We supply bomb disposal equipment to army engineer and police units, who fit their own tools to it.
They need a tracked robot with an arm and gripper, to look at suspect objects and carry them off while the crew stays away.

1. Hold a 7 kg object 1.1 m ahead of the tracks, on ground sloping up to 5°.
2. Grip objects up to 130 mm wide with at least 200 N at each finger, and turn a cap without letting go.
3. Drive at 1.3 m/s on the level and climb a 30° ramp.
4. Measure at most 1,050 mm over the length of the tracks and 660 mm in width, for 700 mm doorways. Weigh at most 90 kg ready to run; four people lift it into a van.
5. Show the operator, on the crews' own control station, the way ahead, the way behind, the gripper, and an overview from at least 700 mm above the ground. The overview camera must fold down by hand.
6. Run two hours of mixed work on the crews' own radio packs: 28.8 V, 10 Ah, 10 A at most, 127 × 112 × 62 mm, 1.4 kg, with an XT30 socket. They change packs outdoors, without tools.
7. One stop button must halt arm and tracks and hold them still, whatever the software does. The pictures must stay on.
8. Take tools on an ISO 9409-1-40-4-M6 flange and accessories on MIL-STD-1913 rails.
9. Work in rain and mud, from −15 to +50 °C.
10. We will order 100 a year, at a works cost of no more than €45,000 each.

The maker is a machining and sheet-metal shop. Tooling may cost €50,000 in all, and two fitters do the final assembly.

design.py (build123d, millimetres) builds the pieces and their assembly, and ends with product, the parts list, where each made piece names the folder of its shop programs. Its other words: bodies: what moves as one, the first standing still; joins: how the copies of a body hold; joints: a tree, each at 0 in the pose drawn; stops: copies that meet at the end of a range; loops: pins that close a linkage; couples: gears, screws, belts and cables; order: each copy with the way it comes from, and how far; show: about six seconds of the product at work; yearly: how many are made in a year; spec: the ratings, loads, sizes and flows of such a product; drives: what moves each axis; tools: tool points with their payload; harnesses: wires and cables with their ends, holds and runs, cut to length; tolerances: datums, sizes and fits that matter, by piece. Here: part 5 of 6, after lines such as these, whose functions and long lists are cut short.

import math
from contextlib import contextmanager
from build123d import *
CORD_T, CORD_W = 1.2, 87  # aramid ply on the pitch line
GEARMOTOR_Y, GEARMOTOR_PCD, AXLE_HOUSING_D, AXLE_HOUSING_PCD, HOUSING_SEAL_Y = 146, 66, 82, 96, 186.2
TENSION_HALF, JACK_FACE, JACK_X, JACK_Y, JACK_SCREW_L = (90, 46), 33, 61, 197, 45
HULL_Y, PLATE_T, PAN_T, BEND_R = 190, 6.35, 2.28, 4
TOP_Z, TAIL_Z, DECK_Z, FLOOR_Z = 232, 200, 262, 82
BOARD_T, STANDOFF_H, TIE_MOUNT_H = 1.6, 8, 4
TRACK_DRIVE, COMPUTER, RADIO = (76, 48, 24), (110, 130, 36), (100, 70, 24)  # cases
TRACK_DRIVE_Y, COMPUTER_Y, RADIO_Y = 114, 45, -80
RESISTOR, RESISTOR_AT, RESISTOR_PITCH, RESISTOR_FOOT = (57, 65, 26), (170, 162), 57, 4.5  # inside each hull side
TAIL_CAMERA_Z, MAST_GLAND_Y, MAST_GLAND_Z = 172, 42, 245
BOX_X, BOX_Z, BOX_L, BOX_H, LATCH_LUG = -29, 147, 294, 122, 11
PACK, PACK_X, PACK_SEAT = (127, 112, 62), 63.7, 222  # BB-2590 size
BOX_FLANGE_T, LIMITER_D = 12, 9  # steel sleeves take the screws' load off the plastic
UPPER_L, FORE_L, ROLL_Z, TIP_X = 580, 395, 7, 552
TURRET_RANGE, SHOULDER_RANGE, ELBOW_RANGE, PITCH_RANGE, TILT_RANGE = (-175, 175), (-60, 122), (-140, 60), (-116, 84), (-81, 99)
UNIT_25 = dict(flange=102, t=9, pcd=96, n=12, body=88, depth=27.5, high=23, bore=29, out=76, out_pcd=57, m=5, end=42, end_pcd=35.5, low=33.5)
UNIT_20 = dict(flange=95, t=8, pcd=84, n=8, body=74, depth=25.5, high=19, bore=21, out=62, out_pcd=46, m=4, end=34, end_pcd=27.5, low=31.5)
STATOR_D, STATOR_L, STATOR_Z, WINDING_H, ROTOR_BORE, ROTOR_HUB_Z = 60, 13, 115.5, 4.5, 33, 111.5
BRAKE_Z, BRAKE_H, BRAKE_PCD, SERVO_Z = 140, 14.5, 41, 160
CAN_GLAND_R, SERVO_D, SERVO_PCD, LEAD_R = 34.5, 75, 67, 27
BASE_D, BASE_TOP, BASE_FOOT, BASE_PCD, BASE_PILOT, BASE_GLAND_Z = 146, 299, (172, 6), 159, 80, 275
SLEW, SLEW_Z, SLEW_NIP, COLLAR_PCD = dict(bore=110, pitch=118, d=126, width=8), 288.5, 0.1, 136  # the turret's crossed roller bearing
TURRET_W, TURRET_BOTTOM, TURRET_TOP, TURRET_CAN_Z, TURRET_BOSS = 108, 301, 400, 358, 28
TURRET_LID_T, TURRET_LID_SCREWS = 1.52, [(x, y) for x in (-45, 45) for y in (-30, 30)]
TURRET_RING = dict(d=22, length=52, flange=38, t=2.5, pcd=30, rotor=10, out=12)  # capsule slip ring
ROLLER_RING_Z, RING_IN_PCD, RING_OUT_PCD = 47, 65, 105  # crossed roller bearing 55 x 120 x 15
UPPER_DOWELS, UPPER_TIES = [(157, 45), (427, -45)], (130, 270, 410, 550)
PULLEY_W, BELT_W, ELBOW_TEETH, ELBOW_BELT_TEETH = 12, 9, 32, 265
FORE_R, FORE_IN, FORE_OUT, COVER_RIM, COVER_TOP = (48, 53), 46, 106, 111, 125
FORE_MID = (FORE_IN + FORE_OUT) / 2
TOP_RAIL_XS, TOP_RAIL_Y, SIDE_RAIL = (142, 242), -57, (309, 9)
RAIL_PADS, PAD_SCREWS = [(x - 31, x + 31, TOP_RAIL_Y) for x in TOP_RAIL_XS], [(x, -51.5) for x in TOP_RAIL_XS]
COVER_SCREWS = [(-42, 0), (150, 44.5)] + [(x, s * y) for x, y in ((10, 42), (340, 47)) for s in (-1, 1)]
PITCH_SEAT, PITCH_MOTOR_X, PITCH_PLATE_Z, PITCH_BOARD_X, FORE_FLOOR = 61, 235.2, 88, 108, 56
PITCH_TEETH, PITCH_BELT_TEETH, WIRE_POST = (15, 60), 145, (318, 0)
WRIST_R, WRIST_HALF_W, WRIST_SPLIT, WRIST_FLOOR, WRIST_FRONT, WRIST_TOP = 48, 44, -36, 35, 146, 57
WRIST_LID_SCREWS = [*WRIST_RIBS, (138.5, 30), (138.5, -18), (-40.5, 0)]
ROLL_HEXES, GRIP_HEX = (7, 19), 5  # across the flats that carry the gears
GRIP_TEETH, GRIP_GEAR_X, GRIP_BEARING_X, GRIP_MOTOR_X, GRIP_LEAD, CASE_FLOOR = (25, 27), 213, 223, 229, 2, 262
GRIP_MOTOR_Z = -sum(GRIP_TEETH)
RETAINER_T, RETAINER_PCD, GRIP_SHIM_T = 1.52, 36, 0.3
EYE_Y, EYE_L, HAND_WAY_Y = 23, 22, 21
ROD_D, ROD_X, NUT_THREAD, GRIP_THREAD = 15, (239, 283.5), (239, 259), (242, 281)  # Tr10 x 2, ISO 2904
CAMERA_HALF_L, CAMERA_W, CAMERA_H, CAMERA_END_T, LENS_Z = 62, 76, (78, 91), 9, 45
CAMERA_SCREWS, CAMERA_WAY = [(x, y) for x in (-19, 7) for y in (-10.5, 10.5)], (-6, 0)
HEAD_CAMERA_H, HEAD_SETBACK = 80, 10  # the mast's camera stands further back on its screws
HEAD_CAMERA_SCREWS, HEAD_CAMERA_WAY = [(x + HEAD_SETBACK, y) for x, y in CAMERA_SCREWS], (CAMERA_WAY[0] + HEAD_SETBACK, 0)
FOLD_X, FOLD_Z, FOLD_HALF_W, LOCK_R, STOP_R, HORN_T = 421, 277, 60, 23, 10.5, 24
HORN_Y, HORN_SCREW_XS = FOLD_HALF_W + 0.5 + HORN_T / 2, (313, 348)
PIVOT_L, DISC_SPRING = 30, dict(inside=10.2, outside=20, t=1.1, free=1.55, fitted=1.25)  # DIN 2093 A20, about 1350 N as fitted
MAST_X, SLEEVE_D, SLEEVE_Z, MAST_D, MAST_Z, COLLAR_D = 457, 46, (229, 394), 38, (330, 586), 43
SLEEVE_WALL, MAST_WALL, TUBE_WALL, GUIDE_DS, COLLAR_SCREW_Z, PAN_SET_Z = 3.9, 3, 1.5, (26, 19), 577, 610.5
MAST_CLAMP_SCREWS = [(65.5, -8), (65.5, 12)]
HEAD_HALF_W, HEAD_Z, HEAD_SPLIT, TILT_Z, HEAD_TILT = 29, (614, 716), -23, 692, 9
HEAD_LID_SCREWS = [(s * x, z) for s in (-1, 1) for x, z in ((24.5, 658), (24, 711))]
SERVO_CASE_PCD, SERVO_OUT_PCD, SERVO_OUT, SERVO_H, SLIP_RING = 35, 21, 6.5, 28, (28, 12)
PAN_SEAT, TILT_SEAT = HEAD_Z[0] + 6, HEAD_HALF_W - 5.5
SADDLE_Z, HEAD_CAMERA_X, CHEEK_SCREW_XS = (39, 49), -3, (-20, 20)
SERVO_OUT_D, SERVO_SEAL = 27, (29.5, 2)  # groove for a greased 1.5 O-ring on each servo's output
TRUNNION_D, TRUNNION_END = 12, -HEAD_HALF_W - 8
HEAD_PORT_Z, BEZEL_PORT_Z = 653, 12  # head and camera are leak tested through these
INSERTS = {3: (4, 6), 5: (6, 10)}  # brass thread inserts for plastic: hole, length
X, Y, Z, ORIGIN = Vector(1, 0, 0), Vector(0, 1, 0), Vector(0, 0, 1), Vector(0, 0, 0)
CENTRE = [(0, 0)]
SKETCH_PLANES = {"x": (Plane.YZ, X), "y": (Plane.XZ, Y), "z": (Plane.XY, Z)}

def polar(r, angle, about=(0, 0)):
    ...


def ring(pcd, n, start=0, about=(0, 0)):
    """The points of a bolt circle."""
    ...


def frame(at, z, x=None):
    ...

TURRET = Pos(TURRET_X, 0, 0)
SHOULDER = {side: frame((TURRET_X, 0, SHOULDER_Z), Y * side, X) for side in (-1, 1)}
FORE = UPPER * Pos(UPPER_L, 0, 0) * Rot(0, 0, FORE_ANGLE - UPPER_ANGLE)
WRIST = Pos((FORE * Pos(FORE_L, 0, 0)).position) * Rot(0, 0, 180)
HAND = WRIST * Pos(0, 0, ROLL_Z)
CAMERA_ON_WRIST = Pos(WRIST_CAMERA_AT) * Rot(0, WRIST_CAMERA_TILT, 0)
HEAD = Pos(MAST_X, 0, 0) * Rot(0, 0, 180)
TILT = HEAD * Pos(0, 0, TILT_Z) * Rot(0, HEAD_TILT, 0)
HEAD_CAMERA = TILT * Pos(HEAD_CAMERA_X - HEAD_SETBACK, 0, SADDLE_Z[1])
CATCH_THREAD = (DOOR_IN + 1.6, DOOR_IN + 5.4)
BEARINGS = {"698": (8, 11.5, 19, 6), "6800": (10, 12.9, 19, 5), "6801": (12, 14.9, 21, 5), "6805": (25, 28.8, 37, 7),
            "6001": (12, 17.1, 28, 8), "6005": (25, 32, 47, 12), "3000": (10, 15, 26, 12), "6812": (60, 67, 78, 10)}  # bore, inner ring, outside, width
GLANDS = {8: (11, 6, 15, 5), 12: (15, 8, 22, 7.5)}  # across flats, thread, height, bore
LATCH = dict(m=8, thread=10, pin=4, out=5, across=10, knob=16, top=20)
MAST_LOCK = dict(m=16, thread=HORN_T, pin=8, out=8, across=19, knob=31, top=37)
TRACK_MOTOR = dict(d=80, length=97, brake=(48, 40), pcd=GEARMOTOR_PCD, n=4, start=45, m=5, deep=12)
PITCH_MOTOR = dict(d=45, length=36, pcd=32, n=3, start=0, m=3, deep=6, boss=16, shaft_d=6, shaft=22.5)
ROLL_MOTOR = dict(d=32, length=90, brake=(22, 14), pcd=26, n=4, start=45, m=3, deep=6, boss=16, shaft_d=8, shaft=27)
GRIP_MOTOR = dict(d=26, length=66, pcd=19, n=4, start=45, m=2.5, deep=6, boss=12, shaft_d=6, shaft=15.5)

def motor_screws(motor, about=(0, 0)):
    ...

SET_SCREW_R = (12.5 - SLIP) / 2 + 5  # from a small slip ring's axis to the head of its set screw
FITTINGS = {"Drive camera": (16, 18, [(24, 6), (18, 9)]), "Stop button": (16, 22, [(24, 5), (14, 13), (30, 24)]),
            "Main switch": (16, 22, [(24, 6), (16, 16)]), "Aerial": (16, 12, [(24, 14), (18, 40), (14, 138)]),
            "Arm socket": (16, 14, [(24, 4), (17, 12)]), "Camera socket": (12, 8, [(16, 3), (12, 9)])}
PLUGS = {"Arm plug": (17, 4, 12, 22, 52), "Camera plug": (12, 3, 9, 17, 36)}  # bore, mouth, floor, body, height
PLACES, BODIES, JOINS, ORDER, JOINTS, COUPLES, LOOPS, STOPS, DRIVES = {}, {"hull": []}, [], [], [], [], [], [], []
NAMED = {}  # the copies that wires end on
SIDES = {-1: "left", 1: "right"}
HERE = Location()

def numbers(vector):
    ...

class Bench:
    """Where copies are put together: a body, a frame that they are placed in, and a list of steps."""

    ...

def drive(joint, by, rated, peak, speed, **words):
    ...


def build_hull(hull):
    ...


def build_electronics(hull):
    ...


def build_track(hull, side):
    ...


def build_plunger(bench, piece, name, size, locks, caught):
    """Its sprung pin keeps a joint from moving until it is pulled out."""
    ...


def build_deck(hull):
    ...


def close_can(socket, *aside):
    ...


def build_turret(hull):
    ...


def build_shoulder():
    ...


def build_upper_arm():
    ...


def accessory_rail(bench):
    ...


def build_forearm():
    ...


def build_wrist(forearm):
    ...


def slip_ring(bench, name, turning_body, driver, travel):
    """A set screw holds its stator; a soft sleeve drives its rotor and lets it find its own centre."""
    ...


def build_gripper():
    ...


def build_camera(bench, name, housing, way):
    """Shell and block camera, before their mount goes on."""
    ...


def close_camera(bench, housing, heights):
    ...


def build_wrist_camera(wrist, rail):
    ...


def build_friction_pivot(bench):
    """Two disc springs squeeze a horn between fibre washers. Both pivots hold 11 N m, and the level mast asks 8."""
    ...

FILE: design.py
def build_mast(hull):
    pivot = hull.on(at=Pos(FOLD_X, 0, FOLD_Z))
    mast = hull.joint("mast fold", "mast", (0, 90), at=(FOLD_X, 0, FOLD_Z), axis=Y)
    horns = hull.several("Mast horn", [Pos(0, side * HORN_Y, 0) for side in SIDES], Z * 20)
    hull.screws(6, 16, [(x, side * HORN_Y) for x in HORN_SCREW_XS for side in SIDES], TAIL_Z + 9)
    with pivot.on("mast").group("mast foot", X * 50) as bench:
        foot = bench.put("Mast foot", X * 10)
        for side in SIDES:
            bench.pattern("Inner friction washer", CENTRE, side * FOLD_HALF_W, side, 5, "y", glue=foot)
    for side, horn in zip(SIDES, horns):
        stop = pivot.pattern("Dowel 5x28", [(-STOP_R, 0)], side * (HORN_Y + HORN_T / 2 - 28), side, 30, "y", press=horn)[0]
        build_friction_pivot(pivot.on("mast", frame((0, side * FOLD_HALF_W, 0), Y * side)))
    STOPS.extend({"joint": "mast fold", "at": at, "between": [foot, stop]} for at in (0, 90))
    build_plunger(pivot.on(at=frame((-LOCK_R, HORN_Y + HORN_T / 2, 0), Y)), "Mast lock", "mast lock", MAST_LOCK, "mast fold", foot)
    column = mast.on(at=HEAD)
    sleeve = column.put("Mast sleeve", Z * 80, clamp=foot)
    pivot.on("mast").screws(5, 30, MAST_CLAMP_SCREWS, -15, -1, "y")
    column.put("Mast plug", Z * -12, glue=sleeve)
    mouth = column.on(at=frame((0, -SLEEVE_D / 2, MAST_GLAND_Z), -Y, X))
    NAMED["mast gland"] = mouth.put("Gland M8", Z * 8), mouth
    column.put("Mast tube", Z * 70, glue=sleeve)

    with column.joint("head pan", "head", at=(0, 0, HEAD_Z[0])).group("head", Z * 25) as head:
        head.put("Head body", Z * 10)
        pan = head.on(at=Pos(0, 0, PAN_SEAT))
        tilt = head.on(at=frame((0, TILT_SEAT, TILT_Z), -Y, X))
        head.joint("head tilt", "head camera", TILT_RANGE, at=(0, 0, TILT_Z), axis=-Y)
        for name, seat, output, moves in (("pan", pan, pan.on("mast"), (Z * 7, Y * -55)), ("tilt", tilt, tilt.on("head camera", Rot(0, 0, -HEAD_TILT)), (Z * 60,))):
            seat.put("O-ring 27x1.5", *moves, at=Pos(0, 0, -SERVO_SEAL[1] / 2))
            servo = seat.step([seat.copy("Head servo case"), output.copy("Head servo output")], *moves)
            seat.screws(2.5, 8, ring(SERVO_CASE_PCD, 4, 45), -3, -1)
            NAMED[f"{name} servo"] = servo[0], seat
            drive(f"head {name}", servo, 2, 4, 60)
        neck = head.on("mast")
        neck.put("Mast collar", Z * -10)
        neck.screws(3, 12, ring(SERVO_OUT_PCD, 4, 45), HEAD_Z[0] - 7.5, -1)
        slip_ring(pan.on("mast", Pos(0, 0, SERVO_H - SLIP_RING[1])), "pan", "head", NAMED["pan servo"][0], -85)
        neck.pattern("Set screw M3x5", [(0, PAN_SET_Z)], SET_SCREW_R, 1, 18, "x")
    for axis in "xy":
        for side in SIDES:
            column.buttons(3, 6, [(0, COLLAR_SCREW_Z)], side * COLLAR_D / 2, side, axis)
    head, yoke = Bench("head", HEAD, ORDER), Bench("head camera", TILT, ORDER)
    head.put("Head lid", Y * -15)
    head.screws(3, 8, HEAD_LID_SCREWS, HEAD_SPLIT - 2.5, -1, "y")
    head.buttons(3, 6, [(0, HEAD_PORT_Z)], HEAD_HALF_W, 1, "x")
    cheek_y = HEAD_HALF_W + 1
    yoke.put("Drive cheek", Y * 10, at=frame((0, cheek_y + 6, 0), -Y, X))
    yoke.buttons(3, 10, ring(SERVO_OUT_PCD, 4, 45), cheek_y + 6, 1, "y")
    with yoke.group("head camera", Z * 20) as bench:
        camera = Bench("head camera", HEAD_CAMERA, bench.steps)
        build_camera(camera, "head camera", "Head camera", HEAD_CAMERA_WAY)
        bench.put("Saddle", Z * -10)
        camera.screws(3, 12, HEAD_CAMERA_SCREWS, -4, -1)
    with yoke.group("idle cheek", Y * -15) as bench:
        plate = bench.put("Idle cheek", Y * 10, at=frame((0, -cheek_y, 0), -Y, X))
        bench.pattern("Trunnion bush", CENTRE, -cheek_y, 1, 9, "y", press=plate)
        mouth = bench.on(at=frame((HEAD_CAMERA_X + CAMERA_WAY[0], -cheek_y - 6, sum(SADDLE_Z) / 2 - 1), -Y, X))
        NAMED["cheek gland"] = mouth.put("Gland M8", Z * 8), mouth
    for side in (-1, 1):
        yoke.buttons(4, 12, [(x, sum(SADDLE_Z) / 2) for x in CHEEK_SCREW_XS], side * (cheek_y + 6), side, "y")
    mouth = head.on(at=frame((0, TRUNNION_END, TILT_Z), -Y, X))
    NAMED["trunnion gland"] = mouth.put("Gland M8", Z * 8), mouth
    camera = Bench("head camera", HEAD_CAMERA, ORDER)
    close_camera(camera, "Head camera", (HEAD_CAMERA_H, HEAD_CAMERA_H))
    camera.buttons(4, 6, [(0, BEZEL_PORT_Z)], CAMERA_HALF_L + CAMERA_END_T, 1, "x")

def build_robot():
    hull = Bench("hull", HERE, ORDER)
    build_hull(hull)
    build_electronics(hull)
    for side in SIDES:
        build_track(hull, side)
    build_mast(hull)
    build_deck(hull)
    turret, turret_can = build_turret(hull)
    shoulder_can = build_shoulder()
    turret.put("Turret lid", Z * 5, at=Pos(0, 0, TURRET_TOP))
    turret.buttons(3, 6, TURRET_LID_SCREWS, TURRET_TOP + TURRET_LID_T)
    elbow_can = build_upper_arm()
    forearm = build_forearm()
    wrist, rail = build_wrist(forearm)
    build_gripper()
    close_can(turret_can, Y * -130, X * 300)
    close_can(shoulder_can)
    close_can(elbow_can)
    wrist.put("Wrist lid", Y * -15)
    wrist.screws(3, 10, WRIST_LID_SCREWS, WRIST_SPLIT - 4.5, -1, "y")
    forearm.put("Forearm cover", Z * 20)
    forearm.screws(3, 10, COVER_SCREWS + PAD_SCREWS, COVER_RIM - 2)
    accessory_rail(forearm.on(at=Pos(*SIDE_RAIL, COVER_TOP)))
    for name in PLUGS:
        bench = NAMED[name.replace("plug", "socket")][1]
        NAMED[name] = bench.put(name, Z * 15), bench
    build_wrist_camera(wrist, rail)


def placed(name, piece):
    return [place * piece for place in PLACES[name]]


build_robot()

# ================================================================ parts list
TAN, BLACK, HARD_BLACK, BRIGHT = "#ddd6c4 paint", "black anodised", "black hard anodised", "aluminium"
AL, AL_SHEET, AL_HARD, STEEL, STAINLESS = "aluminium 6061-T6", "aluminium 5052-H32", "aluminium 7075-T6", "alloy steel 42CrMo4", "stainless steel 303"
MADE = {
    (AL_SHEET, TAN): ["Belly pan", "Hull side", "Far hull side", "Top plate", "Step plate", "Tail plate", "Bulkhead", "Service hatch"],
    (AL_SHEET, BRIGHT): ["Computer tray", "Power tray", "Pitch motor plate", "Slip ring plate"],
    (AL_SHEET, BLACK): ["Hub cap", "Bogie frame", "Turret lid"],
    (AL, TAN): ["Tray bar", "Strake", "Deck", "Rail", "Left post", "Right post", "Battery door", "Upper arm near half", "Upper arm far half", "Forearm",
                "Forearm cover", "Wrist housing", "Wrist lid", "Wrist nose", "Gripper case", "Gripper chin", "Palm", "Head camera shell", "Head camera bezel",
                "Head camera back", "Mast horn", "Camera pedestal", "Head body", "Head lid"],
    (AL, BLACK): ["Drive hub", "Idler hub", "Axle housing", "Tension block", "Jack lug", "Can housing", "Can cap", "Turret base", "Turret collar", "Turret carrier", "Turret housing",
                  "Reducer housing", "Trunnion housing", "Near gear cap", "Far gear cap", "Accessory rail", "Gripper back", "Finger",
                  "Mast foot", "Mast sleeve", "Mast tube", "Mast plug", "Mast collar", "Drive cheek", "Idle cheek", "Saddle"],
    (AL, BRIGHT): ["End shield", "Turret guide", "Elbow guide", "Wrist guide", "Shaft guard", "Partition", "Tensioner arm", "Belt roller", "Idler spacer", "Roll motor plate"],
    (AL_HARD, BRIGHT): ["Shoulder hub", "Rotor hub"],
    (AL_HARD, BLACK): ["Roll spindle", "Finger crank", "Finger link"],
    (AL_HARD, HARD_BLACK): ["Finger pivot"],
    (STEEL, "blackened steel"): ["Shoulder shaft", "Cross shaft", "Roll gear", "Roll pinion", "Grip gear"],
    ("stainless steel 420", "stainless steel"): ["Drive axle", "Idler axle", "Grip screw"],
    (STAINLESS, "stainless steel"): ["Motor shaft", "Roller pin", "Door catch"],
    ("stainless steel 304", "stainless steel"): ["Turret clamp ring"],
    ("stainless spring steel 301", "stainless steel"): ["Bearing retainer"],
    ("phosphor bronze", "bronze"): ["Grip nut", "Grip idler"],
    ("acetal (POM)", "#1c1d21 plastic"): ["Battery box", "Road roller"],
    ("ASA", "#e6e2cd plastic"): ["Camera shell", "Camera bezel", "Camera back"],
    ("PA6-GF30", "#1c1d21 plastic"): ["Wheel half"],
    ("rubber NR", "black rubber"): ["Track"],
    ("rubber EPDM", "black rubber"): ["Deck gasket", "Hatch gasket", "Box gasket", "Skid pad", "Rest pad", "Finger pad"],
    ("foam", "black rubber"): ["Door liner", "Pack pad"],
    ("FR4", "green"): ["Power board", "Servo board", "Wrist board"],
}
COARSE = {2.5: 0.45, 3: 0.5, 4: 0.7, 5: 0.8, 6: 1, 8: 1.25, 10: 1.5}


def threads(d, points, start, end, axis="z", pitch=None, male=False):
    plane, way = SKETCH_PLANES[axis]
    return [{"male": male, "d": d, "pitch": pitch or COARSE[d], "from": numbers(plane.from_local_coords(p) + way * start),
             "to": numbers(plane.from_local_coords(p) + way * end)} for p in points]


def stud(d, length, pitch=None):
    return threads(d, CENTRE, 0, -length, pitch=pitch, male=True)


def bought(name, finish, parts, material="steel", **words):
    """One bought unit; parts gives each of its pieces' grams, or its grams and threads."""
    entries = {}
    for piece, facts in parts.items():
        grams, tapped = facts if isinstance(facts, tuple) else (facts, [])
        entries[piece] = {"bought": name, "material": material, "finish": finish, "grams": grams, **({"threads": tapped} if tapped else {}), **words}
    return entries


def motor_threads(motor):
    return threads(motor["m"], motor_screws(motor), 0, -motor["deep"])


def reducer(size, unit, torque, tilt, grams):
    return bought(f"strain wave reducer, high-torque hollow shaft unit {size}, 160 to 1, {torque} N m, crossed roller output bearing for {tilt} N m of tilt, sealed", "bright steel", {
        f"Reducer {size} case": grams[0],
        f"Reducer {size} output": (grams[1], threads(unit["m"], ring(unit["out_pcd"], 8, 22.5), unit["high"], unit["high"] - 11)),
        f"Reducer {size} input": (grams[2], threads(3, ring(unit["end_pcd"], 4, 45), -unit["low"], 10 - unit["low"]))})


def fitting(piece, name, grams, finish="black plastic", coupling=()):
    m, length, _ = FITTINGS[piece]
    return bought(name, finish, {piece: (grams, stud(m, length, 1 if m == 16 else 1.5) + list(coupling))}, "brass")


def coupling(plug, male):
    d, mouth, floor, *_ = PLUGS[plug]
    return threads(d, CENTRE, mouth, floor, pitch=1, male=male)


STANDARDS = {"Cap screw": "ISO4762", "Button screw": "ISO7380", "Set screw": "ISO4026", "Dowel": "ISO2338"}
PIECES = {
    **{name: {"folder": name.lower().replace(" ", "_"), "material": material, "finish": finish} for (material, finish), names in MADE.items() for name in names},
    **{name: {"bought": name.replace(kind, code), "finish": "blackened steel"} for name in PLACES for kind, code in STANDARDS.items() if name.startswith(kind)},
    **{f"Bearing {size} {race} ring": {"bought": f"BEARING {size}"} for size in BEARINGS for race in ("inner", "outer")},  # all greased, with two contact seals (2RS)
    **bought("double row angular contact ball bearing 3000 2RS, 10 x 26 x 12", "ground steel", {"Bearing 3000 inner ring": 9, "Bearing 3000 outer ring": 18}),
    **bought("thin section bearing 6812 2RS, 60 x 78 x 10", "ground steel", {"Bearing 6812 inner ring": 43, "Bearing 6812 outer ring": 60}),
    **{f"Washer M{m}": {"bought": f"ISO7089 M{m}"} for m in (5, 6, 10)},
    **{f"Insert M{m}": {"bought": f"INSERT M{m}x{length}"} for m, (_, length) in INSERTS.items()},
    **bought("disc spring DIN 2093 A20, {outside} x {inside} x {t}, free height {free}".format(**DISC_SPRING), "blackened steel", {"Disc spring": 2}, "spring steel"),
    **bought("vulcanised fibre washer 10.2 x 15.5 x 0.5", "black plastic", {"Inner friction washer": 0.1}, "bakelite"),
    **bought("vulcanised fibre washer 10.2 x 20 x 1", "black plastic", {"Outer friction washer": 0.3}, "bakelite"),
    **bought("housing shim ring 15 x 19, assorted 0.1 to 0.9 thick", "bright steel", {"Bearing shim": 0.4}),
    **bought("hardened pull dowel 4 x 10 with M2 thread", "ground steel", {"Pull dowel": 0.9}),
    **bought(f"fully threaded socket head cap screw M8 x {JACK_SCREW_L}", "blackened steel", {f"Cap screw M8x{JACK_SCREW_L}": (21, stud(8, JACK_SCREW_L))}),
    **bought("core plug 11 x 2, set in retaining compound", "brass", {"Core plug": 1.6}, "brass"),
    **bought("double-lip rod wiper 15 x 21 x 3, NBR", "black rubber", {"Rod wiper": 1}, "rubber"),
    **bought("silicone sleeve 8 x 12 x 7", "black rubber", {"Drive sleeve": 0.5}, "silicone"),
    **bought("rubber bush 10 x 23 x 8", "black rubber", {"Drive bush": 3}, "rubber"),
    **bought("membrane breather M12 x 1.5 with seal, IP68", "black plastic", {"Breather": (3, stud(12, 6, 1.5))}, "pa6"),
    **bought(f"endless rubberised aramid cord ply {CORD_W} x {CORD_T}, 56 cords, 40 kN", "black rubber", {"Track cord": 260}, "rubber", flexible=True),
    **{name: {"bought": name.replace("O-ring", "ORING")} for name in PLACES if name.startswith("O-ring")},
    **bought("hardened dowel pin ISO 8734, 6 x 60", "ground steel", {"Dowel 6x60": 13}, "bearing steel 100Cr6"),
    **bought("drawn cup needle bearing HK0808, 8 x 12 x 8", "bright steel", {"Needle bearing cup": 1.49, "Needle bearing needles": 1.22}),
    "Rubber buffer": {"bought": "FOOT 10x3"},
    "E-clip 8": {"bought": "DIN6799 8"},
    **bought(f"shim ring 10 x 14 x {GRIP_SHIM_T}, hardened", "bright steel", {"Grip shim": 0.2}),
    **bought("cap lanyard, coated wire rope 1.5, nylon ring 17 and eyelet M3", "stainless steel", {"Lanyard": 2}),
    **bought("diametric encoder magnet 6 x 2.5", "nickel", {"Encoder magnet": 0.5}, "neodymium"),
    **bought("large or penny washer M8, 30 x 1.5, zinc steel", "blackened steel", {"Washer M8x30": 7.7}),
    **bought("large or penny washer M6, 25 x 1.5, zinc steel", "zinc steel", {"Washer M6x25": 5.4}),
    **{name: {"bought": f"round-ended parallel key {name[4:].replace('x', ' x ')}, DIN 6885", "material": "steel C45", "finish": "steel",
              "grams": round(math.prod(map(int, name[4:].split("x"))) * 0.0074, 1)} for name in PLACES if name.startswith("Key")},
    **bought("shaft circlip DIN 471 25 x 1.2, groove 23.9 x 1.3", "blackened steel", {"Shaft circlip 25": 1.8}, "spring steel"),
    **bought("external circlip for an 18 mm shaft, 1.2 thick", "blackened steel", {"Shaft circlip 18": 1.1}, "spring steel"),
    **bought("external circlip for a 14 mm shaft, 1 thick", "blackened steel", {"Shaft circlip 14": 0.6}, "spring steel"),
    **bought("bore circlip DIN 472 19 x 1, groove 20 x 1.1", "blackened steel", {"Bore circlip 19": 0.8}, "spring steel"),
    **bought("bore circlip DIN 472 47 x 1.75, groove 49.5 x 1.85", "blackened steel", {"Bore circlip 47": 6.1}, "spring steel"),
    **bought("double-lip shaft seal 30 x 47 x 7, NBR", "black rubber", {"Axle seal": 15.8}, "rubber"),
    **bought("rotary shaft seal 28 x 37 x 4, type G, nbr", "black rubber", {"Roll seal": 3}, "rubber"),
    **{f"Grommet {hole}": {"bought": f"nylon grommet for a {hole} mm hole", "material": "pa6", "finish": "black plastic", "grams": hole / 100} for hole in (6.5, 10, 16, 23)},
    **bought("flanged composite bush 10 x 12 x 7, flange 18", "tin-plated steel", {"Flanged bush": 2.9}),
    **bought("flanged composite bush 12 x 14 x 7, flange 20", "tin-plated steel", {"Trunnion bush": 3.4}),
    **bought(f"shoulder screw 10 x {PIVOT_L}, M8, ISO 7379, 12.9", "blackened steel", {"Shoulder screw": (33, stud(8, 13))}),
    **bought("board standoff M3 x 8 with 6 mm stud", "brass", {"Standoff M3x8": (1.8, stud(3, 6) + threads(3, CENTRE, 8, 2))}, "brass"),
    **bought("board standoff M3 x 15 with 4 mm stud", "brass", {"Standoff M3x15": (3.3, stud(3, 4) + threads(3, CENTRE, 15, 9))}, "brass"),
    **bought("board standoff M3 x 20 with 8 mm stud", "brass", {"Standoff M3x20": (4.5, stud(3, 8) + threads(3, CENTRE, 20, 14))}, "brass"),
    **bought("cable gland M8 x 1.25, cable 2.5 to 5 mm, nylon, IP68", "black plastic", {"Gland M8": (2, stud(8, GLANDS[8][1]))}, "pa6"),
    **bought("cable gland M12 x 1.5, cable 4 to 7.5 mm, nylon, IP68", "black plastic", {"Gland M12": (4, stud(12, GLANDS[12][1], 1.5))}, "pa6"),
    **bought("conduit gland M12 x 1.5, conduit 6 mm, nylon, IP68", "black plastic", {"Conduit gland M12": (4, stud(12, GLANDS[12][1], 1.5))}, "pa6"),
    **bought("cable gland M12 x 1.5 with two-wire seal, nylon, IP68", "black plastic", {"Pack gland M12": (4, stud(12, GLANDS[12][1], 1.5))}, "pa6"),
    **bought("blanking plug M12 x 1.5 with seal, IP68", "black plastic", {"Blanking plug": (2, stud(12, 6, 1.5))}, "pa6"),
    **bought("panel nut M8", "nickel", {"Panel nut M8": (2, threads(8, CENTRE, 0, 4))}, "brass"),
    **bought("panel nut M16 x 1", "nickel", {"Panel nut M16": (4, threads(16, CENTRE, 0, 4, pitch=1))}, "brass"),
    **bought("adhesive cable tie mount 12 x 12", "black plastic", {"Tie mount": 0.3}, "pa6"),
    **bought("mini index plunger M8x1, pin 4, travel 5, sprung", "black", {"Door latch body": (6, stud(8, LATCH["thread"], 1)), "Door latch pin": 6}),
    **bought("index plunger M16x1.5, 24 mm thread, pin 8, travel 8, sprung", "black", {"Mast lock body": (38, stud(16, MAST_LOCK["thread"], 1.5)), "Mast lock pin": 32}),
    **bought("brushless planetary gear motor 80 mm, 28 V 450 W, 30 to 1, hollow keyed output, holding brake, Hall sensors and encoder, axial leads", "black paint",
             {"Track gearmotor": (3260, motor_threads(TRACK_MOTOR)), "Track gearmotor output": 135}),
    **bought("flat brushless motor 45 mm, 24 V 70 W, 0.13 N m, with holding brake and Hall sensors", "black paint",
             {"Pitch motor": (220, motor_threads(PITCH_MOTOR)), "Pitch motor shaft": 7}),
    **bought(f"DC planetary gear motor 32 mm, 24 V 60 W, 190 to 1, 7 N m, hardened 8 mm shaft with {ROLL_HEXES[0]} mm hexagon, with encoder and 0.1 N m holding brake", "steel",
             {"Roll gearmotor": (365, motor_threads(ROLL_MOTOR)), "Roll gearmotor shaft": 8}),
    **bought(f"DC planetary gear motor 26 mm, 24 V 40 W, 83 to 1, 2.7 N m, {GRIP_HEX} mm hexagon shaft, with encoder", "steel",
             {"Grip gearmotor": (170, motor_threads(GRIP_MOTOR)), "Grip gearmotor shaft": 6}),
    **bought("frameless torque motor 60 x 13, bore 33, 0.6 N m at 6.6 A, 28 V winding", "copper", {"Motor stator": 165, "Motor rotor": 57}),
    **bought("slim spring-applied brake 0.6 N m, 24 V, bore 8, 48 x 14.5", "zinc steel", {"Brake body": 125, "Brake disc": 10}),
    **bought("straight bevel pinion, module 1, 15 teeth, hardened", "steel", {"Bevel pinion": 13}),
    **bought("straight bevel gear, module 1, 60 teeth, ring centred on 42, hardened", "steel", {"Ring crown gear": 103}),
    **bought("straight bevel gear, module 1, 60 teeth, with hub, hardened", "steel", {"Hub crown gear": 135}),
    **reducer(25, UNIT_25, 140, 258, (1428, 420, 200)),
    **reducer(20, UNIT_20, 64, 187, (938, 276, 120)),
    **bought("strain wave reducer set, high-torque size 32, 160 to 1, keyed hub, 281 N m average, 484 N m peak", "bright steel",
             {"Circular spline": 445, "Flexspline": 178, "Wave generator": 267}),
    **bought("sealed crossed roller bearing 55 x 120 x 15 with mounting holes", "ground steel",
             {"Crossed roller outer ring": 631, "Crossed roller inner ring": (369, threads(5, ring(RING_IN_PCD, 8), ROLLER_RING_Z, ROLLER_RING_Z + 15))}),
    **bought("sealed slim crossed roller bearing {bore} x {d} x {width}, 15 kN, static 30 kN or 1750 N m of tilt".format(**SLEW), "ground steel",
             {"Turret bearing outer ring": 80, "Turret bearing inner ring": 75}),
    **bought("timing pulley HTD 5M, 32 teeth, 9 mm belt, bore 14", "aluminium", {"Cross shaft pulley": 60}, "aluminium"),
    **bought("timing pulley HTD 5M, 32 teeth, 9 mm belt, bore 29, bolted, centred on 42", "aluminium", {"Elbow pulley": 41}, "aluminium"),
    **bought(f"timing pulley HTD 3M, {PITCH_TEETH[1]} teeth, 9 mm belt, bore 21, bolted, centred on 34", "aluminium", {"Wrist pulley": 68}, "aluminium"),
    **bought(f"timing pulley HTD 3M, {PITCH_TEETH[0]} teeth, 9 mm belt, bore 6, short hub", "aluminium", {"Motor pulley": (10, threads(3, [(0, PULLEY_W + 3)], 3, 7.5, "x"))}, "aluminium"),
    **bought(f"timing belt round-tooth 5 mm, 9 wide, endless, {5 * ELBOW_BELT_TEETH} long, {ELBOW_BELT_TEETH} teeth", "black rubber", {"Elbow belt": 41}, "rubber", flexible=True),
    **bought(f"timing belt round-tooth 3 mm, 9 wide, endless, {3 * PITCH_BELT_TEETH} long, {PITCH_BELT_TEETH} teeth", "black rubber", {"Wrist belt": 9}, "rubber", flexible=True),
    **bought("capsule slip ring 12.5 mm, 12 ways, 3 A", "black plastic", {"Slip ring stator": 9, "Slip ring rotor": 3}, "pa6"),
    **bought("capsule slip ring 22 mm with rear flange, 8 ways of 8 A and 8 of 2 A", "black plastic", {"Turret ring stator": 40, "Turret ring rotor": 10}, "pa6"),
    **bought("magnetic encoder ring and reader 34, bore 19, absolute 16 bit, SSI, 3.3 V", "black plastic", {"Encoder ring": 14, "Encoder reader": 5}),
    **bought("hollow shaft servo actuator 40 mm, 12 V 8 W, 200 to 1, 2 N m, magnetic encoder, CAN driver", "black paint",
             {"Head servo case": (95, threads(2.5, ring(SERVO_CASE_PCD, 4, 45), 0, 7)),
              "Head servo output": (25, threads(3, ring(SERVO_OUT_PCD, 4, 45), -SERVO_OUT, 7 - SERVO_OUT))}, "aluminium"),
    **bought("zoom block camera 12 V 3 W, balanced HD-TVI, zoom and focus commanded over the video pair", "black plastic", {"Block camera": (170, threads(3, CAMERA_SCREWS + HEAD_CAMERA_SCREWS, 3, 10))}, "aluminium"),
    **bought("camera window 54 x 3", "clear", {"Camera window": 17}, "glass"),
    **bought("bullet camera 14 mm, 12 V 1 W, balanced HD-TVI, IP67", "black plastic", {"Gripper camera": 9}, "aluminium"),
    **bought("LED lamp 14 mm, 12 V 1 W, IP67", "clear", {"Gripper lamp": 7}, "aluminium"),
    **bought("quick-release rail clamp, MIL-STD-1913", BLACK, {"Rail clamp": 120}, "aluminium"),
    **bought("lithium-ion battery pack of BB-2590 size, 28.8 V 10 Ah, with protection and thermistor, XT30 socket and pull strap", "black plastic",
             {"Battery pack": 1400}, "ABS"),
    **bought("brushless servo driver 28 V, 20 A, 45 A peak, CAN, brake output, safe torque off input that also shuts the brake", "aluminium", {"Track driver": 160}, "aluminium"),
    **bought("braking resistor 2.2 ohm, thick film, 600 W on a heat sink at 85 C, with leads", "black plastic", {"Braking resistor": 120}, "copper"),
    **bought("fanless computer 12 V 20 W with CAN, stop input, five balanced HD-TVI inputs with camera control, and inertial sensor", "aluminium", {"Computer": 600}, "aluminium"),
    **bought("mesh radio 12 V 10 W, Ethernet", "aluminium", {"Radio": 220}, "aluminium"),
    **fitting("Drive camera", "wide-angle panel camera M16, 130 x 100 degrees, 12 V 1 W, balanced HD-TVI, IP67", 25),
    **fitting("Stop button", "emergency stop button 16 mm, two normally closed contacts, 3 A, IP67", 22, "#5a1512 plastic"),
    **fitting("Main switch", "rotary main switch 16 mm, 36 V DC 5 A, IP67", 18),
    **fitting("Aerial", "stub aerial with M16 bulkhead base, SMA", 45),
    **fitting("Arm socket", "panel socket M17, 8 ways of 8 A and 8 of 2 A, IP67", 25, coupling=coupling("Arm plug", True)),
    **fitting("Camera socket", "panel socket M12, 4 ways, IP67", 10, coupling=coupling("Camera plug", True)),
    **bought("cable plug M17, 8 ways of 8 A and 8 of 2 A, IP67", "black plastic", {"Arm plug": (45, coupling("Arm plug", False))}, "brass"),
    **bought("cable plug M12, 4 ways, IP67", "black plastic", {"Camera plug": (15, coupling("Camera plug", False))}, "brass"),
    **bought("self-adhesive rubber grip tape 25 x 0.75, half lapped", "black rubber", {"Rail grip": 16}, "rubber EPDM", flexible=True),
    **bought(f"split compression limiter for M6, {LIMITER_D} x {BOX_FLANGE_T}", "zinc steel", {"Compression limiter": 3}),
}
PIECES["Grip screw"]["threads"] = threads(10, CENTRE, *GRIP_THREAD, pitch=GRIP_LEAD, male=True)
PIECES["Grip nut"]["threads"] = threads(10, CENTRE, *NUT_THREAD, pitch=GRIP_LEAD)
PIECES["Door catch"]["threads"] = threads(5, CENTRE, *CATCH_THREAD, male=True)

# ================================================================ wiring
def video(place):
    """A balanced pair of HD-TVI video, which also takes zoom and focus commands back to its camera."""
    return f"VID_{place.upper()}_P", f"VID_{place.upper()}_N"


def camera_pins(place):
    return "+12V", "GND", *video(place)


def feed(name, board=False):
    """One of the arm's four fused supplies with its own return, CAN and the stop line."""
    return f"VM_{name.upper()}" + ">VM" * board, f"GND:{name}" if name in CANS else "GND", "CANH", "CANL", "+12V_RUN"


def net_of(pin):
    return pin.split(":")[0]


# The nets on each socket, from pin 1 on; a word after a colon tells like wires apart.
CANS, CAMERAS = ("turret", "shoulder", "elbow"), ("nose", "tail", "head", "wrist", "hand")
FEED_AMPS, TRACK_AMPS, PHASE_AMPS = {"turret": 4, "shoulder": 5.8, "elbow": 4, "forearm": 6.3}, 18, 6.6  # at rated torque and speed, with the brakes
RESISTOR_AMPS = 12.3  # rms in each, while both tracks brake from full speed at rated torque
BUS_PINS, DRIVER_PINS = ("VM", "GND", "CANH", "CANL", "+12V_RUN"), ("CANH", "CANL", "GND", "+12V_RUN")
PHASE_PINS, BRAKE_PINS, HALL_PINS = ("U", "V", "W"), ("VM_BRAKE", "BRAKE"), ("+3V3", "GND", "HALL1", "HALL2", "HALL3")
JOINT_ENCODER_PINS = ("+3V3", "GND", "JOINT_CLOCK", "JOINT_DATA")
ARM_POWER_PINS = tuple(feed(name)[pole] for pole in (0, 1) for name in FEED_AMPS)
ARM_SIGNAL_PINS = ("CANH", "CANL", "+12V", *video("hand"), *video("wrist"), "+12V_RUN")
ARM_PINS, TRUNK_PINS = ARM_POWER_PINS + ARM_SIGNAL_PINS, feed("forearm")[:2] + ARM_SIGNAL_PINS
WRIST_PINS = (*BUS_PINS, "+12V", *video("hand"))
ROLL_PINS = ("ROLL_P", "ROLL_N", "+3V3", "GND", "ROLL_A", "ROLL_B", *BRAKE_PINS)
HAND_PINS = ("GRIP_P", "GRIP_N", "+3V3", "GND", "GRIP_A", "GRIP_B", "+12V", *video("hand"), "LAMP")
MAST_PINS = ("+12V_HEAD", "GND", "CANH", "CANL", "+12V", *video("head"))
COMPUTER_PINS, VIDEO_PINS = ("+12V_MAIN", "GND", "CANH", "CANL", "+12V_RUN"), tuple(net for place in CAMERAS for net in video(place))
STOP_PINS = ("STOP_1", "COIL", "STOP_2", "+12V_RUN")
SERVO_PINS, RADIO_PINS, MONITOR_PINS = MAST_PINS[:4], COMPUTER_PINS[:2], ("SCL", "GND", "SDA")
FEEDBACK_PINS = ("+5V", *HALL_PINS[1:], "ENC_A", "ENC_B", "BRAKE_P", "BRAKE")
COLOURS = {"VM": "red", "DRIVE": "red", "PACK": "red", "GND": "black", "RETURN": "black", "+": "orange", "CANH": "yellow", "CANL": "green"}
PAIRS = {("CANH", "CANL"): (0.14, 1.8), **{video(place): (0.08, 1.6) for place in CAMERAS}}  # twisted, in PTFE: mm2, across
SIGNAL, FINE, BRAKE_WIRE, CAMERA_WIRE = ("AWG26 PTFE", 0.1), ("AWG28 PTFE", 0.1), ("AWG24 PTFE", 0.3), ("AWG26 PTFE", 0.5)
FEEDS = {pin: ("AWG20 PTFE", amps) for name, amps in FEED_AMPS.items() for pin in feed(name)[:2]}
BUNDLED_FEEDS = {**FEEDS, **{pin: ("AWG18 PTFE", FEED_AMPS["forearm"]) for pin in feed("forearm")[:2]}}  # where all four run together
TRUNK_PLUG_AMPS = 6.5  # a Micro-Fit contact on AWG20, with two ways loaded
HARNESSES = []


def on_board(name, ref, **words):
    return {"board": NAMED[name][0], "ref": ref, **words}


def on_unit(name, by, at, out, row, **words):
    copy, bench = NAMED[name]
    return {"on": copy, "by": by, "at": bench.point(*at), "out": bench.way(out), "row": bench.way(row), **words}


def in_a_ring(name, by, z, side, count, pcd, **words):
    """Leads or solder cups on a round face."""
    pins = {str(k): NAMED[name][1].point(*at, z) for k, at in enumerate(ring(pcd, count), 1)}
    return on_unit(name, by, (0, 0, z), Z * side, X, pins=pins, **words)


def behind_panel(name, piece, by, count):
    return in_a_ring(name, by, -FITTINGS[piece][1], -1, count, 6 if count < 9 else 9)


def drawn_plug(name, by, **words):
    return on_unit(name.replace("plug", "socket"), by, (0, 0, PLUGS[name][-1]), Z, X, **{"drawn": NAMED[name][0], "after": NAMED[name][0], "fitted_in_place": True, **words})


def plug_pair(by, body, place, at, out, row, first, second, after, **words):
    """The two halves of an inline pair, for the ends named first and second."""
    bench = Bench(body, place, [])
    return [{"by": by, "body": body, "at": bench.point(*at), "out": bench.way(out * side), "row": bench.way(row), "mates": other, "after": after, **words}
            for side, other in ((-1, second), (1, first))]


def gland(name):
    copy, bench = NAMED[name]
    return {"by": copy, "at": bench.point(0, 0, 6), "along": bench.way(Z)}


def tie(name, d):
    copy, bench = NAMED[name]
    return {"tie": copy, "at": bench.point(0, 0, TIE_MOUNT_H + d / 2), "along": bench.way(X)}


def led(place, *points):
    """Where the fitter leads a run."""
    return [numbers((place * Pos(point)).position) for point in points]


def wires(a, a_pins, b, b_pins, usual=SIGNAL, **heavy):
    """A wire for each pin that both ends have; heavy gives (size, amps) for pins that begin so."""
    rows, found = [], [pin and pin.split(">")[0] for pin in b_pins]
    for k, pin in enumerate(a_pins, 1):
        if pin and pin in found:
            size, amps = next((heavy[start] for start in heavy if pin.replace("+", "P").startswith(start)), usual)
            colour = next((COLOURS[start] for start in COLOURS if pin.startswith(start)), ("violet", "brown", "blue", "white")[k % 4])
            rows.append([net_of(b_pins[found.index(pin)]), f"{a}.{k}", f"{b}.{found.index(pin) + 1}", f"{size} {colour}", amps])
    return rows


def twisted_pairs(rows):
    """CAN and video run as twisted pairs, the rest as single wires."""
    cables = {}
    for net, start, end, wire, _ in rows:
        (a, from_pin), (b, to_pin) = start.split("."), end.split(".")
        for pair, (mm2, d) in PAIRS.items():
            if net in pair:
                cable = cables.setdefault((pair, a, b), {"kind": f"2x{mm2} twisted robot cable", "d": d, "from": a, "to": b, "cores": []})
                cable["cores"].append([net, from_pin, to_pin, wire.split()[-1], 0.1])
    return {"wires": [row for row in rows if not any(row[0] in pair for pair in PAIRS)], "cables": list(cables.values())}


def harness(name, after, ends, runs, holds=None, wires=(), cables=()):
    conductors = twisted_pairs(wires) if wires else {"cables": cables}
    HARNESSES.append({"name": name, "after": after, "ends": ends, "holds": holds or {}, "runs": runs, **{kind: rows for kind, rows in conductors.items() if rows}})


def lead(name, after, a, b, nets, usual, way, holds=None, cover=None, **heavy):
    """A harness from one end to one other, pin for pin."""
    via = ["a", *way, "b"]
    harness(name, after, {"a": a, "b": b}, [{"via": via, "cover": cover} if cover else via], holds, wires=wires("a", nets, "b", nets, usual, **heavy))


def tied(d, *stretches):
    """The way and the holds of a lead of that diameter; stretches are lengths and the names of tie mounts, in turn."""
    return {"way": list(stretches), "holds": {name: tie(name, d) for name in stretches if isinstance(name, str)}}


def wire_tracks():
    for side, word in SIDES.items():
        after, left = f"@{word} final drive", side < 0
        for place, way, ref, length in (("front", -1, 2 if left else 4, 135), ("rear", 1, 1 if left else 3, 168)):
            pack = f"{word} {place} pack"
            slack = [[BOX_X + way * x, side * (HULL_Y + out), BOX_Z + z] for x, out, z in ((55, 16, 38), (92, 12, 26), (90, 6, -6))]  # to plug it in outside the box
            lead(f"{pack.capitalize()} lead", f"@{word} battery box", on_board("power board", f"J{ref}", keyed="any pack may take any of the four"),
                 on_unit(pack, "XT30", (0, 0, PACK_SEAT), -Z, X, fitted_in_place=True, keyed="all packs are alike"), (f"RETURN{ref}", f"PACK{ref}"),
                 ("AWG16 silicone", 10), [length, "gland", 165, *slack], {"gland": gland(f"{pack} gland")})
        driver, motor, top = f"{word} driver", f"{word} motor", TRACK_DRIVE[2]
        lead(f"{word.title()} driver supply", after, on_board("power board", "J5" if left else "J6"), on_unit(driver, "XT60", (0, 10 * side, top), Z, X),
             ("GND", f"DRIVE_{word.upper()}"), ("AWG14 silicone", TRACK_AMPS), [85])
        lead(f"{word.title()} driver control", after, on_board("power board", "J12" if left else "J13", keyed="each lead reaches only its own socket"),
             on_unit(driver, "JST PH 4", (-15, -12 * side, top), Z, X), DRIVER_PINS, SIGNAL, [60])
        lead(f"{word.title()} resistor lead", after, on_board("power board", "J17" if left else "J21", keyed="its socket is of the other gender than the packs'"),
             on_unit(f"{word} resistor", "lead", (-RESISTOR[0] / 2, 0, RESISTOR[2] - 6), -X, Y), (f"CHOP_{word.upper()}", f"DRIVE_{word.upper()}"),
             ("AWG16 silicone", RESISTOR_AMPS), **tied(5.8, 80, f"{word} resistor tie", 148))
        for name, by, y, up, nets, size, d, near, far in (("phases", "MR60", 11, 0, PHASE_PINS, ("AWG14 silicone", TRACK_AMPS), 8.2, 130, 170),
                                                          ("feedback", "JST PH 9", -11, 45, FEEDBACK_PINS, ("AWG26 PTFE", 0.4), 3.7, 145, 170)):
            ahead, above = polar(32, up)  # beside the brake, so that the leads pass the hull's hole ahead of the motor
            lead(f"{word.title()} motor {name}", after, on_unit(driver, by, (TRACK_DRIVE[0] / 2, y * side, 15), X, Y),
                 on_unit(motor, "lead", (side * ahead, above, GEARMOTOR_Y - TRACK_MOTOR["length"]), -Z, Y), nets, size, **tied(d, near, f"{word} {name} tie", far), cover="braid")


def wire_hull():
    after, back, supply = "@right final drive", COMPUTER[0] / 2, ("AWG22 PTFE", 1.7)
    lead("Pack monitor lead", after, on_board("power board", "J22"), on_unit("computer", "JST PH 3", (back, 38 - COMPUTER_Y, 24), X, Y), MONITOR_PINS, SIGNAL, [120])
    lead("Computer lead", after, on_board("power board", "J10"), on_unit("computer", "JST XH 5", (back, -COMPUTER_Y - 10, 24), X, Y), COMPUTER_PINS, SIGNAL, [105],
         P12V_MAIN=supply, GND=supply)
    lead("Video lead", after, on_board("power board", "J19"), on_unit("computer", "JST PH 10", (back, 14 - COMPUTER_Y, 24), X, Y), VIDEO_PINS, SIGNAL, [110])
    lead("Radio supply", after, on_board("power board", "J11"), on_unit("radio", "JST XH 2", (RADIO[0] / 2, 22, 15), X, Y), RADIO_PINS, ("AWG22 PTFE", 0.9), [110])
    harness("Radio data", after, {"a": on_unit("computer", "RJ45", (-back, -35, 18), -X, Y), "b": on_unit("radio", "RJ45", (-RADIO[0] / 2, 0, 14), -X, Y)},
            [["a", 125, "b"]], cables=[{"kind": "Cat6 patch cable", "d": 4, "from": "a", "to": "b", "amps": 0.1}])
    way, holds = tied(2.5, 128, [-98, -156, 93], "aerial tie 0", 143, "aerial tie 1", 100, "aerial tie", 125).values()
    harness("Aerial lead", after, {"a": on_unit("radio", "SMA", (RADIO[0] / 2, -18, 14), X, Y), "b": on_unit("Aerial", "SMA", (0, 0, -FITTINGS["Aerial"][1]), -Z, X)},
            [["a", *way, "b"]], holds, cables=[{"kind": "coax RG316", "d": 2.5, "from": "a", "to": "b", "amps": 0.2}])
    for place, ref, way in (("nose", "J15", (130, "nose tie 0", 85, "nose tie 1", 140)), ("tail", "J16", (140, "tail tie", 145, "upper tail tie", 100))):
        lead(f"{place.title()} camera lead", after, on_board("power board", ref, keyed="each lead reaches only its own socket"),
             behind_panel(f"{place} camera", "Drive camera", "lead", 4), camera_pins(place), SIGNAL, **tied(2.5, *way))
    for piece, ref, nets, size, length in (("Stop button", "J9", STOP_PINS, ("AWG24 PTFE", 1.4), 135), ("Main switch", "J8", ("LOGIC", "SWITCHED"), ("AWG22 PTFE", 2), 150)):
        lead(f"{piece} lead", after, on_board("power board", ref), behind_panel(piece, piece, "lead", len(nets)), nets, size, **tied(2.4, 145, f"{piece} tie", length), cover="twisted")
    harness("Arm socket lead", after, {"power": on_board("power board", "J7"), "signals": on_board("power board", "J18"),
                                       "socket": behind_panel("Arm socket", "Arm socket", "lead", len(ARM_PINS))},
            [["power", 130, "arm tie"], ["signals", 145, "arm tie"], {"via": ["arm tie", 110, "socket"], "cover": "braid"}], {"arm tie": tie("arm tie", 6.6)},
            wires=[*wires("power", ARM_POWER_PINS, "socket", ARM_PINS, **BUNDLED_FEEDS), *wires("signals", ARM_SIGNAL_PINS, "socket", ARM_PINS, CAMERA_WIRE)])


def wire_cans():
    for name in CANS:
        can, board = NAMED[f"{name} stator"][1].place, f"{name} board"
        after = NAMED[board][0]
        lead(f"{name.title()} phases", after, on_unit(f"{name} stator", "lead", (*polar(LEAD_R - 1, 120), STATOR_Z + STATOR_L + WINDING_H), Z, polar(1, 30)),
             on_board(board, "J2", fitted_in_place=True), PHASE_PINS, ("AWG20 PTFE", PHASE_AMPS), [65, *led(can, (*polar(CAN_GLAND_R, 120), SERVO_Z))])
        lead(f"{name.title()} brake lead", after, on_unit(f"{name} brake", "lead", (*polar(24, 240), BRAKE_Z + 8), polar(1, 240), polar(1, 150)), on_board(board, "J3"),
             BRAKE_PINS, BRAKE_WIRE, [41, *led(can, (*polar(CAN_GLAND_R, 240), SERVO_Z))])
    for name, ref, angle, nets, size, length in (("phases", "J2", 205, PHASE_PINS, ("AWG20 PTFE", 3.2), 130), ("Hall lead", "J4", 180, HALL_PINS, SIGNAL, 95),
                                                 ("brake lead", "J3", 155, BRAKE_PINS, BRAKE_WIRE, 125)):
        end = on_unit("pitch motor", "lead", (*polar(PITCH_MOTOR["d"] / 2, angle, (PITCH_MOTOR_X, 0)), FORE_MID), polar(1, angle), Z)
        lead(f"Pitch {name}", NAMED["pitch board"][0], end, on_board("pitch board", ref), nets, size, [length])

def wire_arm():
    """A lead to the turret's slip ring, then a loom each in turret, upper arm and forearm, with plugs between them."""
    forearm, along, size = NAMED["forearm tie"][0], Bench("forearm", FORE, []).way(X), TURRET_RING
    harness("Arm lead", "@turret", {"plug": drawn_plug("Arm plug", "M17 16", amps=8, mm2=0.75),
                                    "ring": in_a_ring("turret slip rotor", "lead", -size["length"] - size["out"], -1, len(ARM_PINS), 7)},
            [{"via": ["plug", 200, [172, -57, 333], [135, -48, 325], [108, -40, 280], "rear deck tie", 126, "front deck tie", 83, "base"], "cover": "sleeve"},
             ["base", 105, *led(TURRET, (20, 0, BASE_GLAND_Z), (2, 0, 288)), "ring"]],
            {**{name: tie(name, 7) for name in ("rear deck tie", "front deck tie")}, "base": gland("base gland")},
            wires=wires("plug", ARM_PINS, "ring", ARM_PINS, CAMERA_WIRE, **BUNDLED_FEEDS))
    at_shoulder = plug_pair("Micro-Fit 2x5", "turret", SHOULDER[1], (-34, 8, 82), -Y, X, "Turret loom.trunk", "Arm trunk.turret", NAMED["trunnion tie"][0], amps=TRUNK_PLUG_AMPS)
    at_elbow = plug_pair("Micro-Fit 2x5", "forearm", FORE, (84, -34, 96), X, Y, "Arm trunk.forearm", "Forearm loom.trunk", forearm, amps=TRUNK_PLUG_AMPS)

    runs, steps = [["ring", 150, *led(TURRET, (0, 14, 388), (0, 40, 388)), *led(SHOULDER[1], (0, 62, 68), (-18, 40, 82)), "trunk"]], {name: f"@{name} drive" for name in CANS}
    for name, side in zip(CANS, (0, -1, 1)):
        outside = [160, *led(TURRET, (84, 36 * side, 393), (76, 70 * side, 403), (68, 108 * side, 420))] if side else [41]
        runs += [["ring", 82 if side else 75, f"{name} feed"], {"via": [f"{name} feed", *outside, f"{name} can"], "cover": "sleeve"},
                 [f"{name} can", 80, *led(NAMED[f"{name} stator"][1].place, (CAN_GLAND_R, 0, BRAKE_Z), (CAN_GLAND_R + 2, 0, SERVO_Z - 3)), name]]
    harness("Turret loom", "@turret", {"ring": in_a_ring("turret slip ring", "solder", 0, 1, len(ARM_PINS), 11), "trunk": at_shoulder[0],
                                       **{name: on_board(f"{name} board", "J1", after=step) for name, step in steps.items()}}, runs,
            {**{f"{name} feed": gland(f"{name} feed gland") for name in CANS}, **{f"{name} can": {**gland(f"{name} can gland"), "after": steps[name]} for name in CANS}},
            wires=[*wires("ring", ARM_PINS, "trunk", TRUNK_PINS, CAMERA_WIRE, **FEEDS), *[row for name in CANS for row in wires("ring", ARM_PINS, name, feed(name, True), **FEEDS)]])

    inside = ["trunnion tie", *[f"upper tie {k}" for k in range(len(UPPER_TIES))], "forearm tie"]
    harness("Arm trunk", NAMED[inside[-2]][0], {"turret": at_shoulder[1], "forearm": at_elbow[0]},
            [["turret", 110, *led(SHOULDER[1], (-36, -20, 71), (-38, 0, 58), (-30, 27, 58)), "trunnion tie", 212, *led(SHOULDER[1], (16, 27, 64), (24, 2, 58), (14, -12, 38), (24, -40, 27)),
              "upper tie 0", 142, "upper tie 1", 142, "upper tie 2", 142, "upper tie 3", 192, *led(FORE, (0, 0, -15), (0, 0, 60), (12, -16, 88)), "forearm tie", 31, "forearm"]],
            {name: {**tie(name, 4.4), **({"after": NAMED[name][0]} if "upper" not in name else {})} for name in inside},
            wires=wires("turret", TRUNK_PINS, "forearm", TRUNK_PINS, CAMERA_WIRE, **FEEDS))

    at_socket = plug_pair("PicoBlade 4", "forearm", FORE, (310, -28, 96), X, Z, "Forearm loom.camera", "Camera socket lead.a", forearm)
    lead("Camera socket lead", forearm, at_socket[1], behind_panel("Camera socket", "Camera socket", "lead", 4), camera_pins("wrist"), CAMERA_WIRE, [58])
    harness("Forearm loom", forearm,
            {"trunk": at_elbow[1], "pitch": on_board("pitch board", "J1"), "angle": on_board("pitch board", "J5"), "camera": at_socket[0],
             "reader": on_unit("pitch encoder", "JST GH 4", (35, 0, 6), X, Y, after=NAMED["pitch encoder"][0]),
             "wrist": on_board("wrist board", "J1", fitted_in_place=True, after=NAMED["wrist board"][0])},
            [["trunk", 46, "tee", 75, "plate tie", 125, *led(FORE, (270, -20, 110)), "post", 255,
              *led(FORE, (360, -9, 114), (386, -2, 120), (FORE_L, 0, 100)), *led(WRIST, (0, 25, 0), (20, -10, -5)), "wrist"],
             ["tee", 115, *led(FORE, (90, -10, 100), (62, 0, 84)), "pitch"], ["tee", 90, *led(FORE, (104, 8, 102)), "angle"], ["post", 50, "reader"],
             ["plate tie", 108, *led(FORE, (270, -30, 100)), "camera"]],
            {"tee": {"at": led(FORE, (135, -24, 100))[0], "along": along}, "plate tie": tie("plate tie", 4.8),
             "post": {"tie": NAMED["wire post"], "at": led(FORE, (WIRE_POST[0], WIRE_POST[1] - 4.9, 109))[0], "along": along}},
            wires=[*wires("trunk", TRUNK_PINS, "pitch", feed("forearm", True), **FEEDS), *wires("pitch", BUS_PINS, "wrist", BUS_PINS, ("AWG20 PTFE", 3.6), P12V_RUN=SIGNAL),
                   *wires("trunk", TRUNK_PINS, "wrist", (None,) * len(BUS_PINS) + WRIST_PINS[len(BUS_PINS):], CAMERA_WIRE),
                   *wires("trunk", TRUNK_PINS, "camera", camera_pins("wrist"), CAMERA_WIRE), *wires("angle", JOINT_ENCODER_PINS, "reader", JOINT_ENCODER_PINS, FINE)])


def on_block_camera(name):
    return on_unit(name, "JST GH 4", (14, 0, LENS_Z), -X, Y, fitted_in_place=True)


def wire_hand():
    after, motor = "@roll drive", ("AWG26 PTFE", 1.7)
    lead("Roll motor lead", after, on_unit("roll motor", "lead", (0, 1 - ROLL_MOTOR["d"] / 2, -75), -Y, Z), on_board("wrist board", "J2"), ROLL_PINS, FINE,
         [90, *led(WRIST, (30, -22, -16), (54, 0, -19))], ROLL_P=motor, ROLL_N=motor)
    lead("Roll slip ring lead", after, in_a_ring("roll slip ring", "lead", -SLIP_RING[0], -1, len(HAND_PINS), 4), on_board("wrist board", "J3"), HAND_PINS, FINE,
         [75, *led(WRIST, (58, -8, 0), (72, -12, -8))], GRIP_P=motor, GRIP_N=motor)
    loads = {"grip motor": (-GRIP_MOTOR["length"], HAND_PINS[:6]), "Gripper camera": (0, camera_pins("hand")), "Gripper lamp": (0, ("+12V", "LAMP"))}
    pair = plug_pair("DF11 2x5", "hand", HAND, (232, 25, 0), X, Z, "Spindle lead.b", "Gripper.plug", "@gripper")
    lead("Spindle lead", after, in_a_ring("roll slip rotor", "lead", SLIP_RING[1], 1, len(HAND_PINS), 4), {**pair[0], "fitted_in_place": True}, HAND_PINS, FINE,
         [135, *led(HAND, (190, 0, 0), (203, 12, 0), (211, HAND_WAY_Y - 1, 0))], GRIP_P=motor, GRIP_N=motor)
    harness("Gripper", NAMED["grip motor"][0], {"plug": pair[1], **{name: in_a_ring(name, "solder", z, -1, len(nets), 5, after=NAMED[name][0]) for name, (z, nets) in loads.items()}},
            [["plug", 80, *led(HAND, (250, 25, -12), (240, 22, -32), (238, 20, -46)), "fork"],
             ["fork", 85, *led(HAND, (290, 15, -43), (308, 6, -46)), "grip motor"], ["fork", 55, "Gripper camera"],
             ["fork", 85, *led(HAND, (270, 14, -64), (278, 0, -67), (286, -14, -62)), "Gripper lamp"]],
            {"fork": {"at": led(HAND, (252, 20, GRIP_MOTOR_Z))[0], "along": [-1, 0, 0]}},
            wires=[row for name, (_, nets) in loads.items() for row in wires("plug", HAND_PINS, name, nets, FINE, GRIP_P=motor, GRIP_N=motor)])
    harness("Wrist camera lead", "@wrist camera", {"camera": on_block_camera("wrist camera"), "plug": drawn_plug("Camera plug", "M12 4", after="@wrist camera")},
            [["camera", 95, *led(WRIST * CAMERA_ON_WRIST, (*CAMERA_WAY, 20), (*CAMERA_WAY, 0)), "gland"],
             {"via": ["gland", 320, [-255, -4, 1178], [-209, -27, 1210], [-181, -58, 1192], [-202, -78, 1165], [-238, -91, 1181], "plug"], "cover": "conduit 4"}],
            {"gland": gland("camera gland")}, wires=wires("camera", camera_pins("wrist"), "plug", camera_pins("wrist"), CAMERA_WIRE))


def wire_mast():
    supply, servo, count = ("AWG24 PTFE", 1.6), ("AWG26 PTFE", 1.3), len(MAST_PINS)
    way, holds = tied(4.2, 140, "mast tie", 145, "upper mast tie", 125).values()
    pair = plug_pair("Micro-Fit 2x4", "mast", HEAD, (0, 0, MAST_Z[1] - 25), Z, X, "Mast lead.head", "Neck lead.a", "@head")
    harness("Mast lead", "Mast tube-1", {"board": on_board("power board", "J14", fitted_in_place=True), "head": pair[0]},
            [{"via": ["board", *way, "tail", 160, [435, 62, 185], [MAST_X, 68, 228], "foot", 360, [MAST_X, 0, FOLD_Z], "head"], "cover": "sleeve"}],
            {**holds, "tail": gland("tail gland"), "foot": gland("mast gland")}, wires=wires("board", MAST_PINS, "head", MAST_PINS, CAMERA_WIRE, P12V_HEAD=supply, GND=supply))
    lead("Neck lead", "@pan slip ring", {**pair[1], "fitted_in_place": True}, in_a_ring("pan slip ring", "lead", -SLIP_RING[0], -1, count, 4),
         MAST_PINS, CAMERA_WIRE, [41], P12V_HEAD=supply, GND=supply)
    lead("Servo link", "@head", on_unit("pan servo", "JST PH 4", (-14, 0, SERVO_H), Z, Y, keyed="both sockets are alike"),
         on_unit("tilt servo", "JST PH 4", (-12, -8, SERVO_H), Z, X), SERVO_PINS, ("AWG26 PTFE", 0.7), [42])
    sealed = NAMED["trunnion gland"][0]
    harness("Head", "@head", {"ring": in_a_ring("pan slip rotor", "lead", SLIP_RING[1], 1, count, 4), "pan": on_unit("pan servo", "JST PH 4", (14, 0, SERVO_H), Z, Y),
                              "camera": {**on_block_camera("head camera"), "after": sealed}},
            [["ring", 26, "pan"],
             ["ring", 75, *led(HEAD, (0, -11, 672), (0, -20, TILT_Z)), "trunnion"],
             {"via": ["trunnion", 115, *led(TILT, (-4, -78, 20)), "gland"], "cover": "sleeve"},
             ["gland", 100, *led(HEAD_CAMERA, (HEAD_CAMERA_WAY[0], -10, -6), (*HEAD_CAMERA_WAY, 4), (-4, 0, 22), (-10, 0, 36)), "camera"]],
            {"gland": {**gland("cheek gland"), "after": sealed}, "trunnion": {**gland("trunnion gland"), "after": sealed}},
            wires=[*wires("ring", MAST_PINS, "pan", SERVO_PINS, servo), *wires("ring", MAST_PINS, "camera", camera_pins("head"), CAMERA_WIRE)])
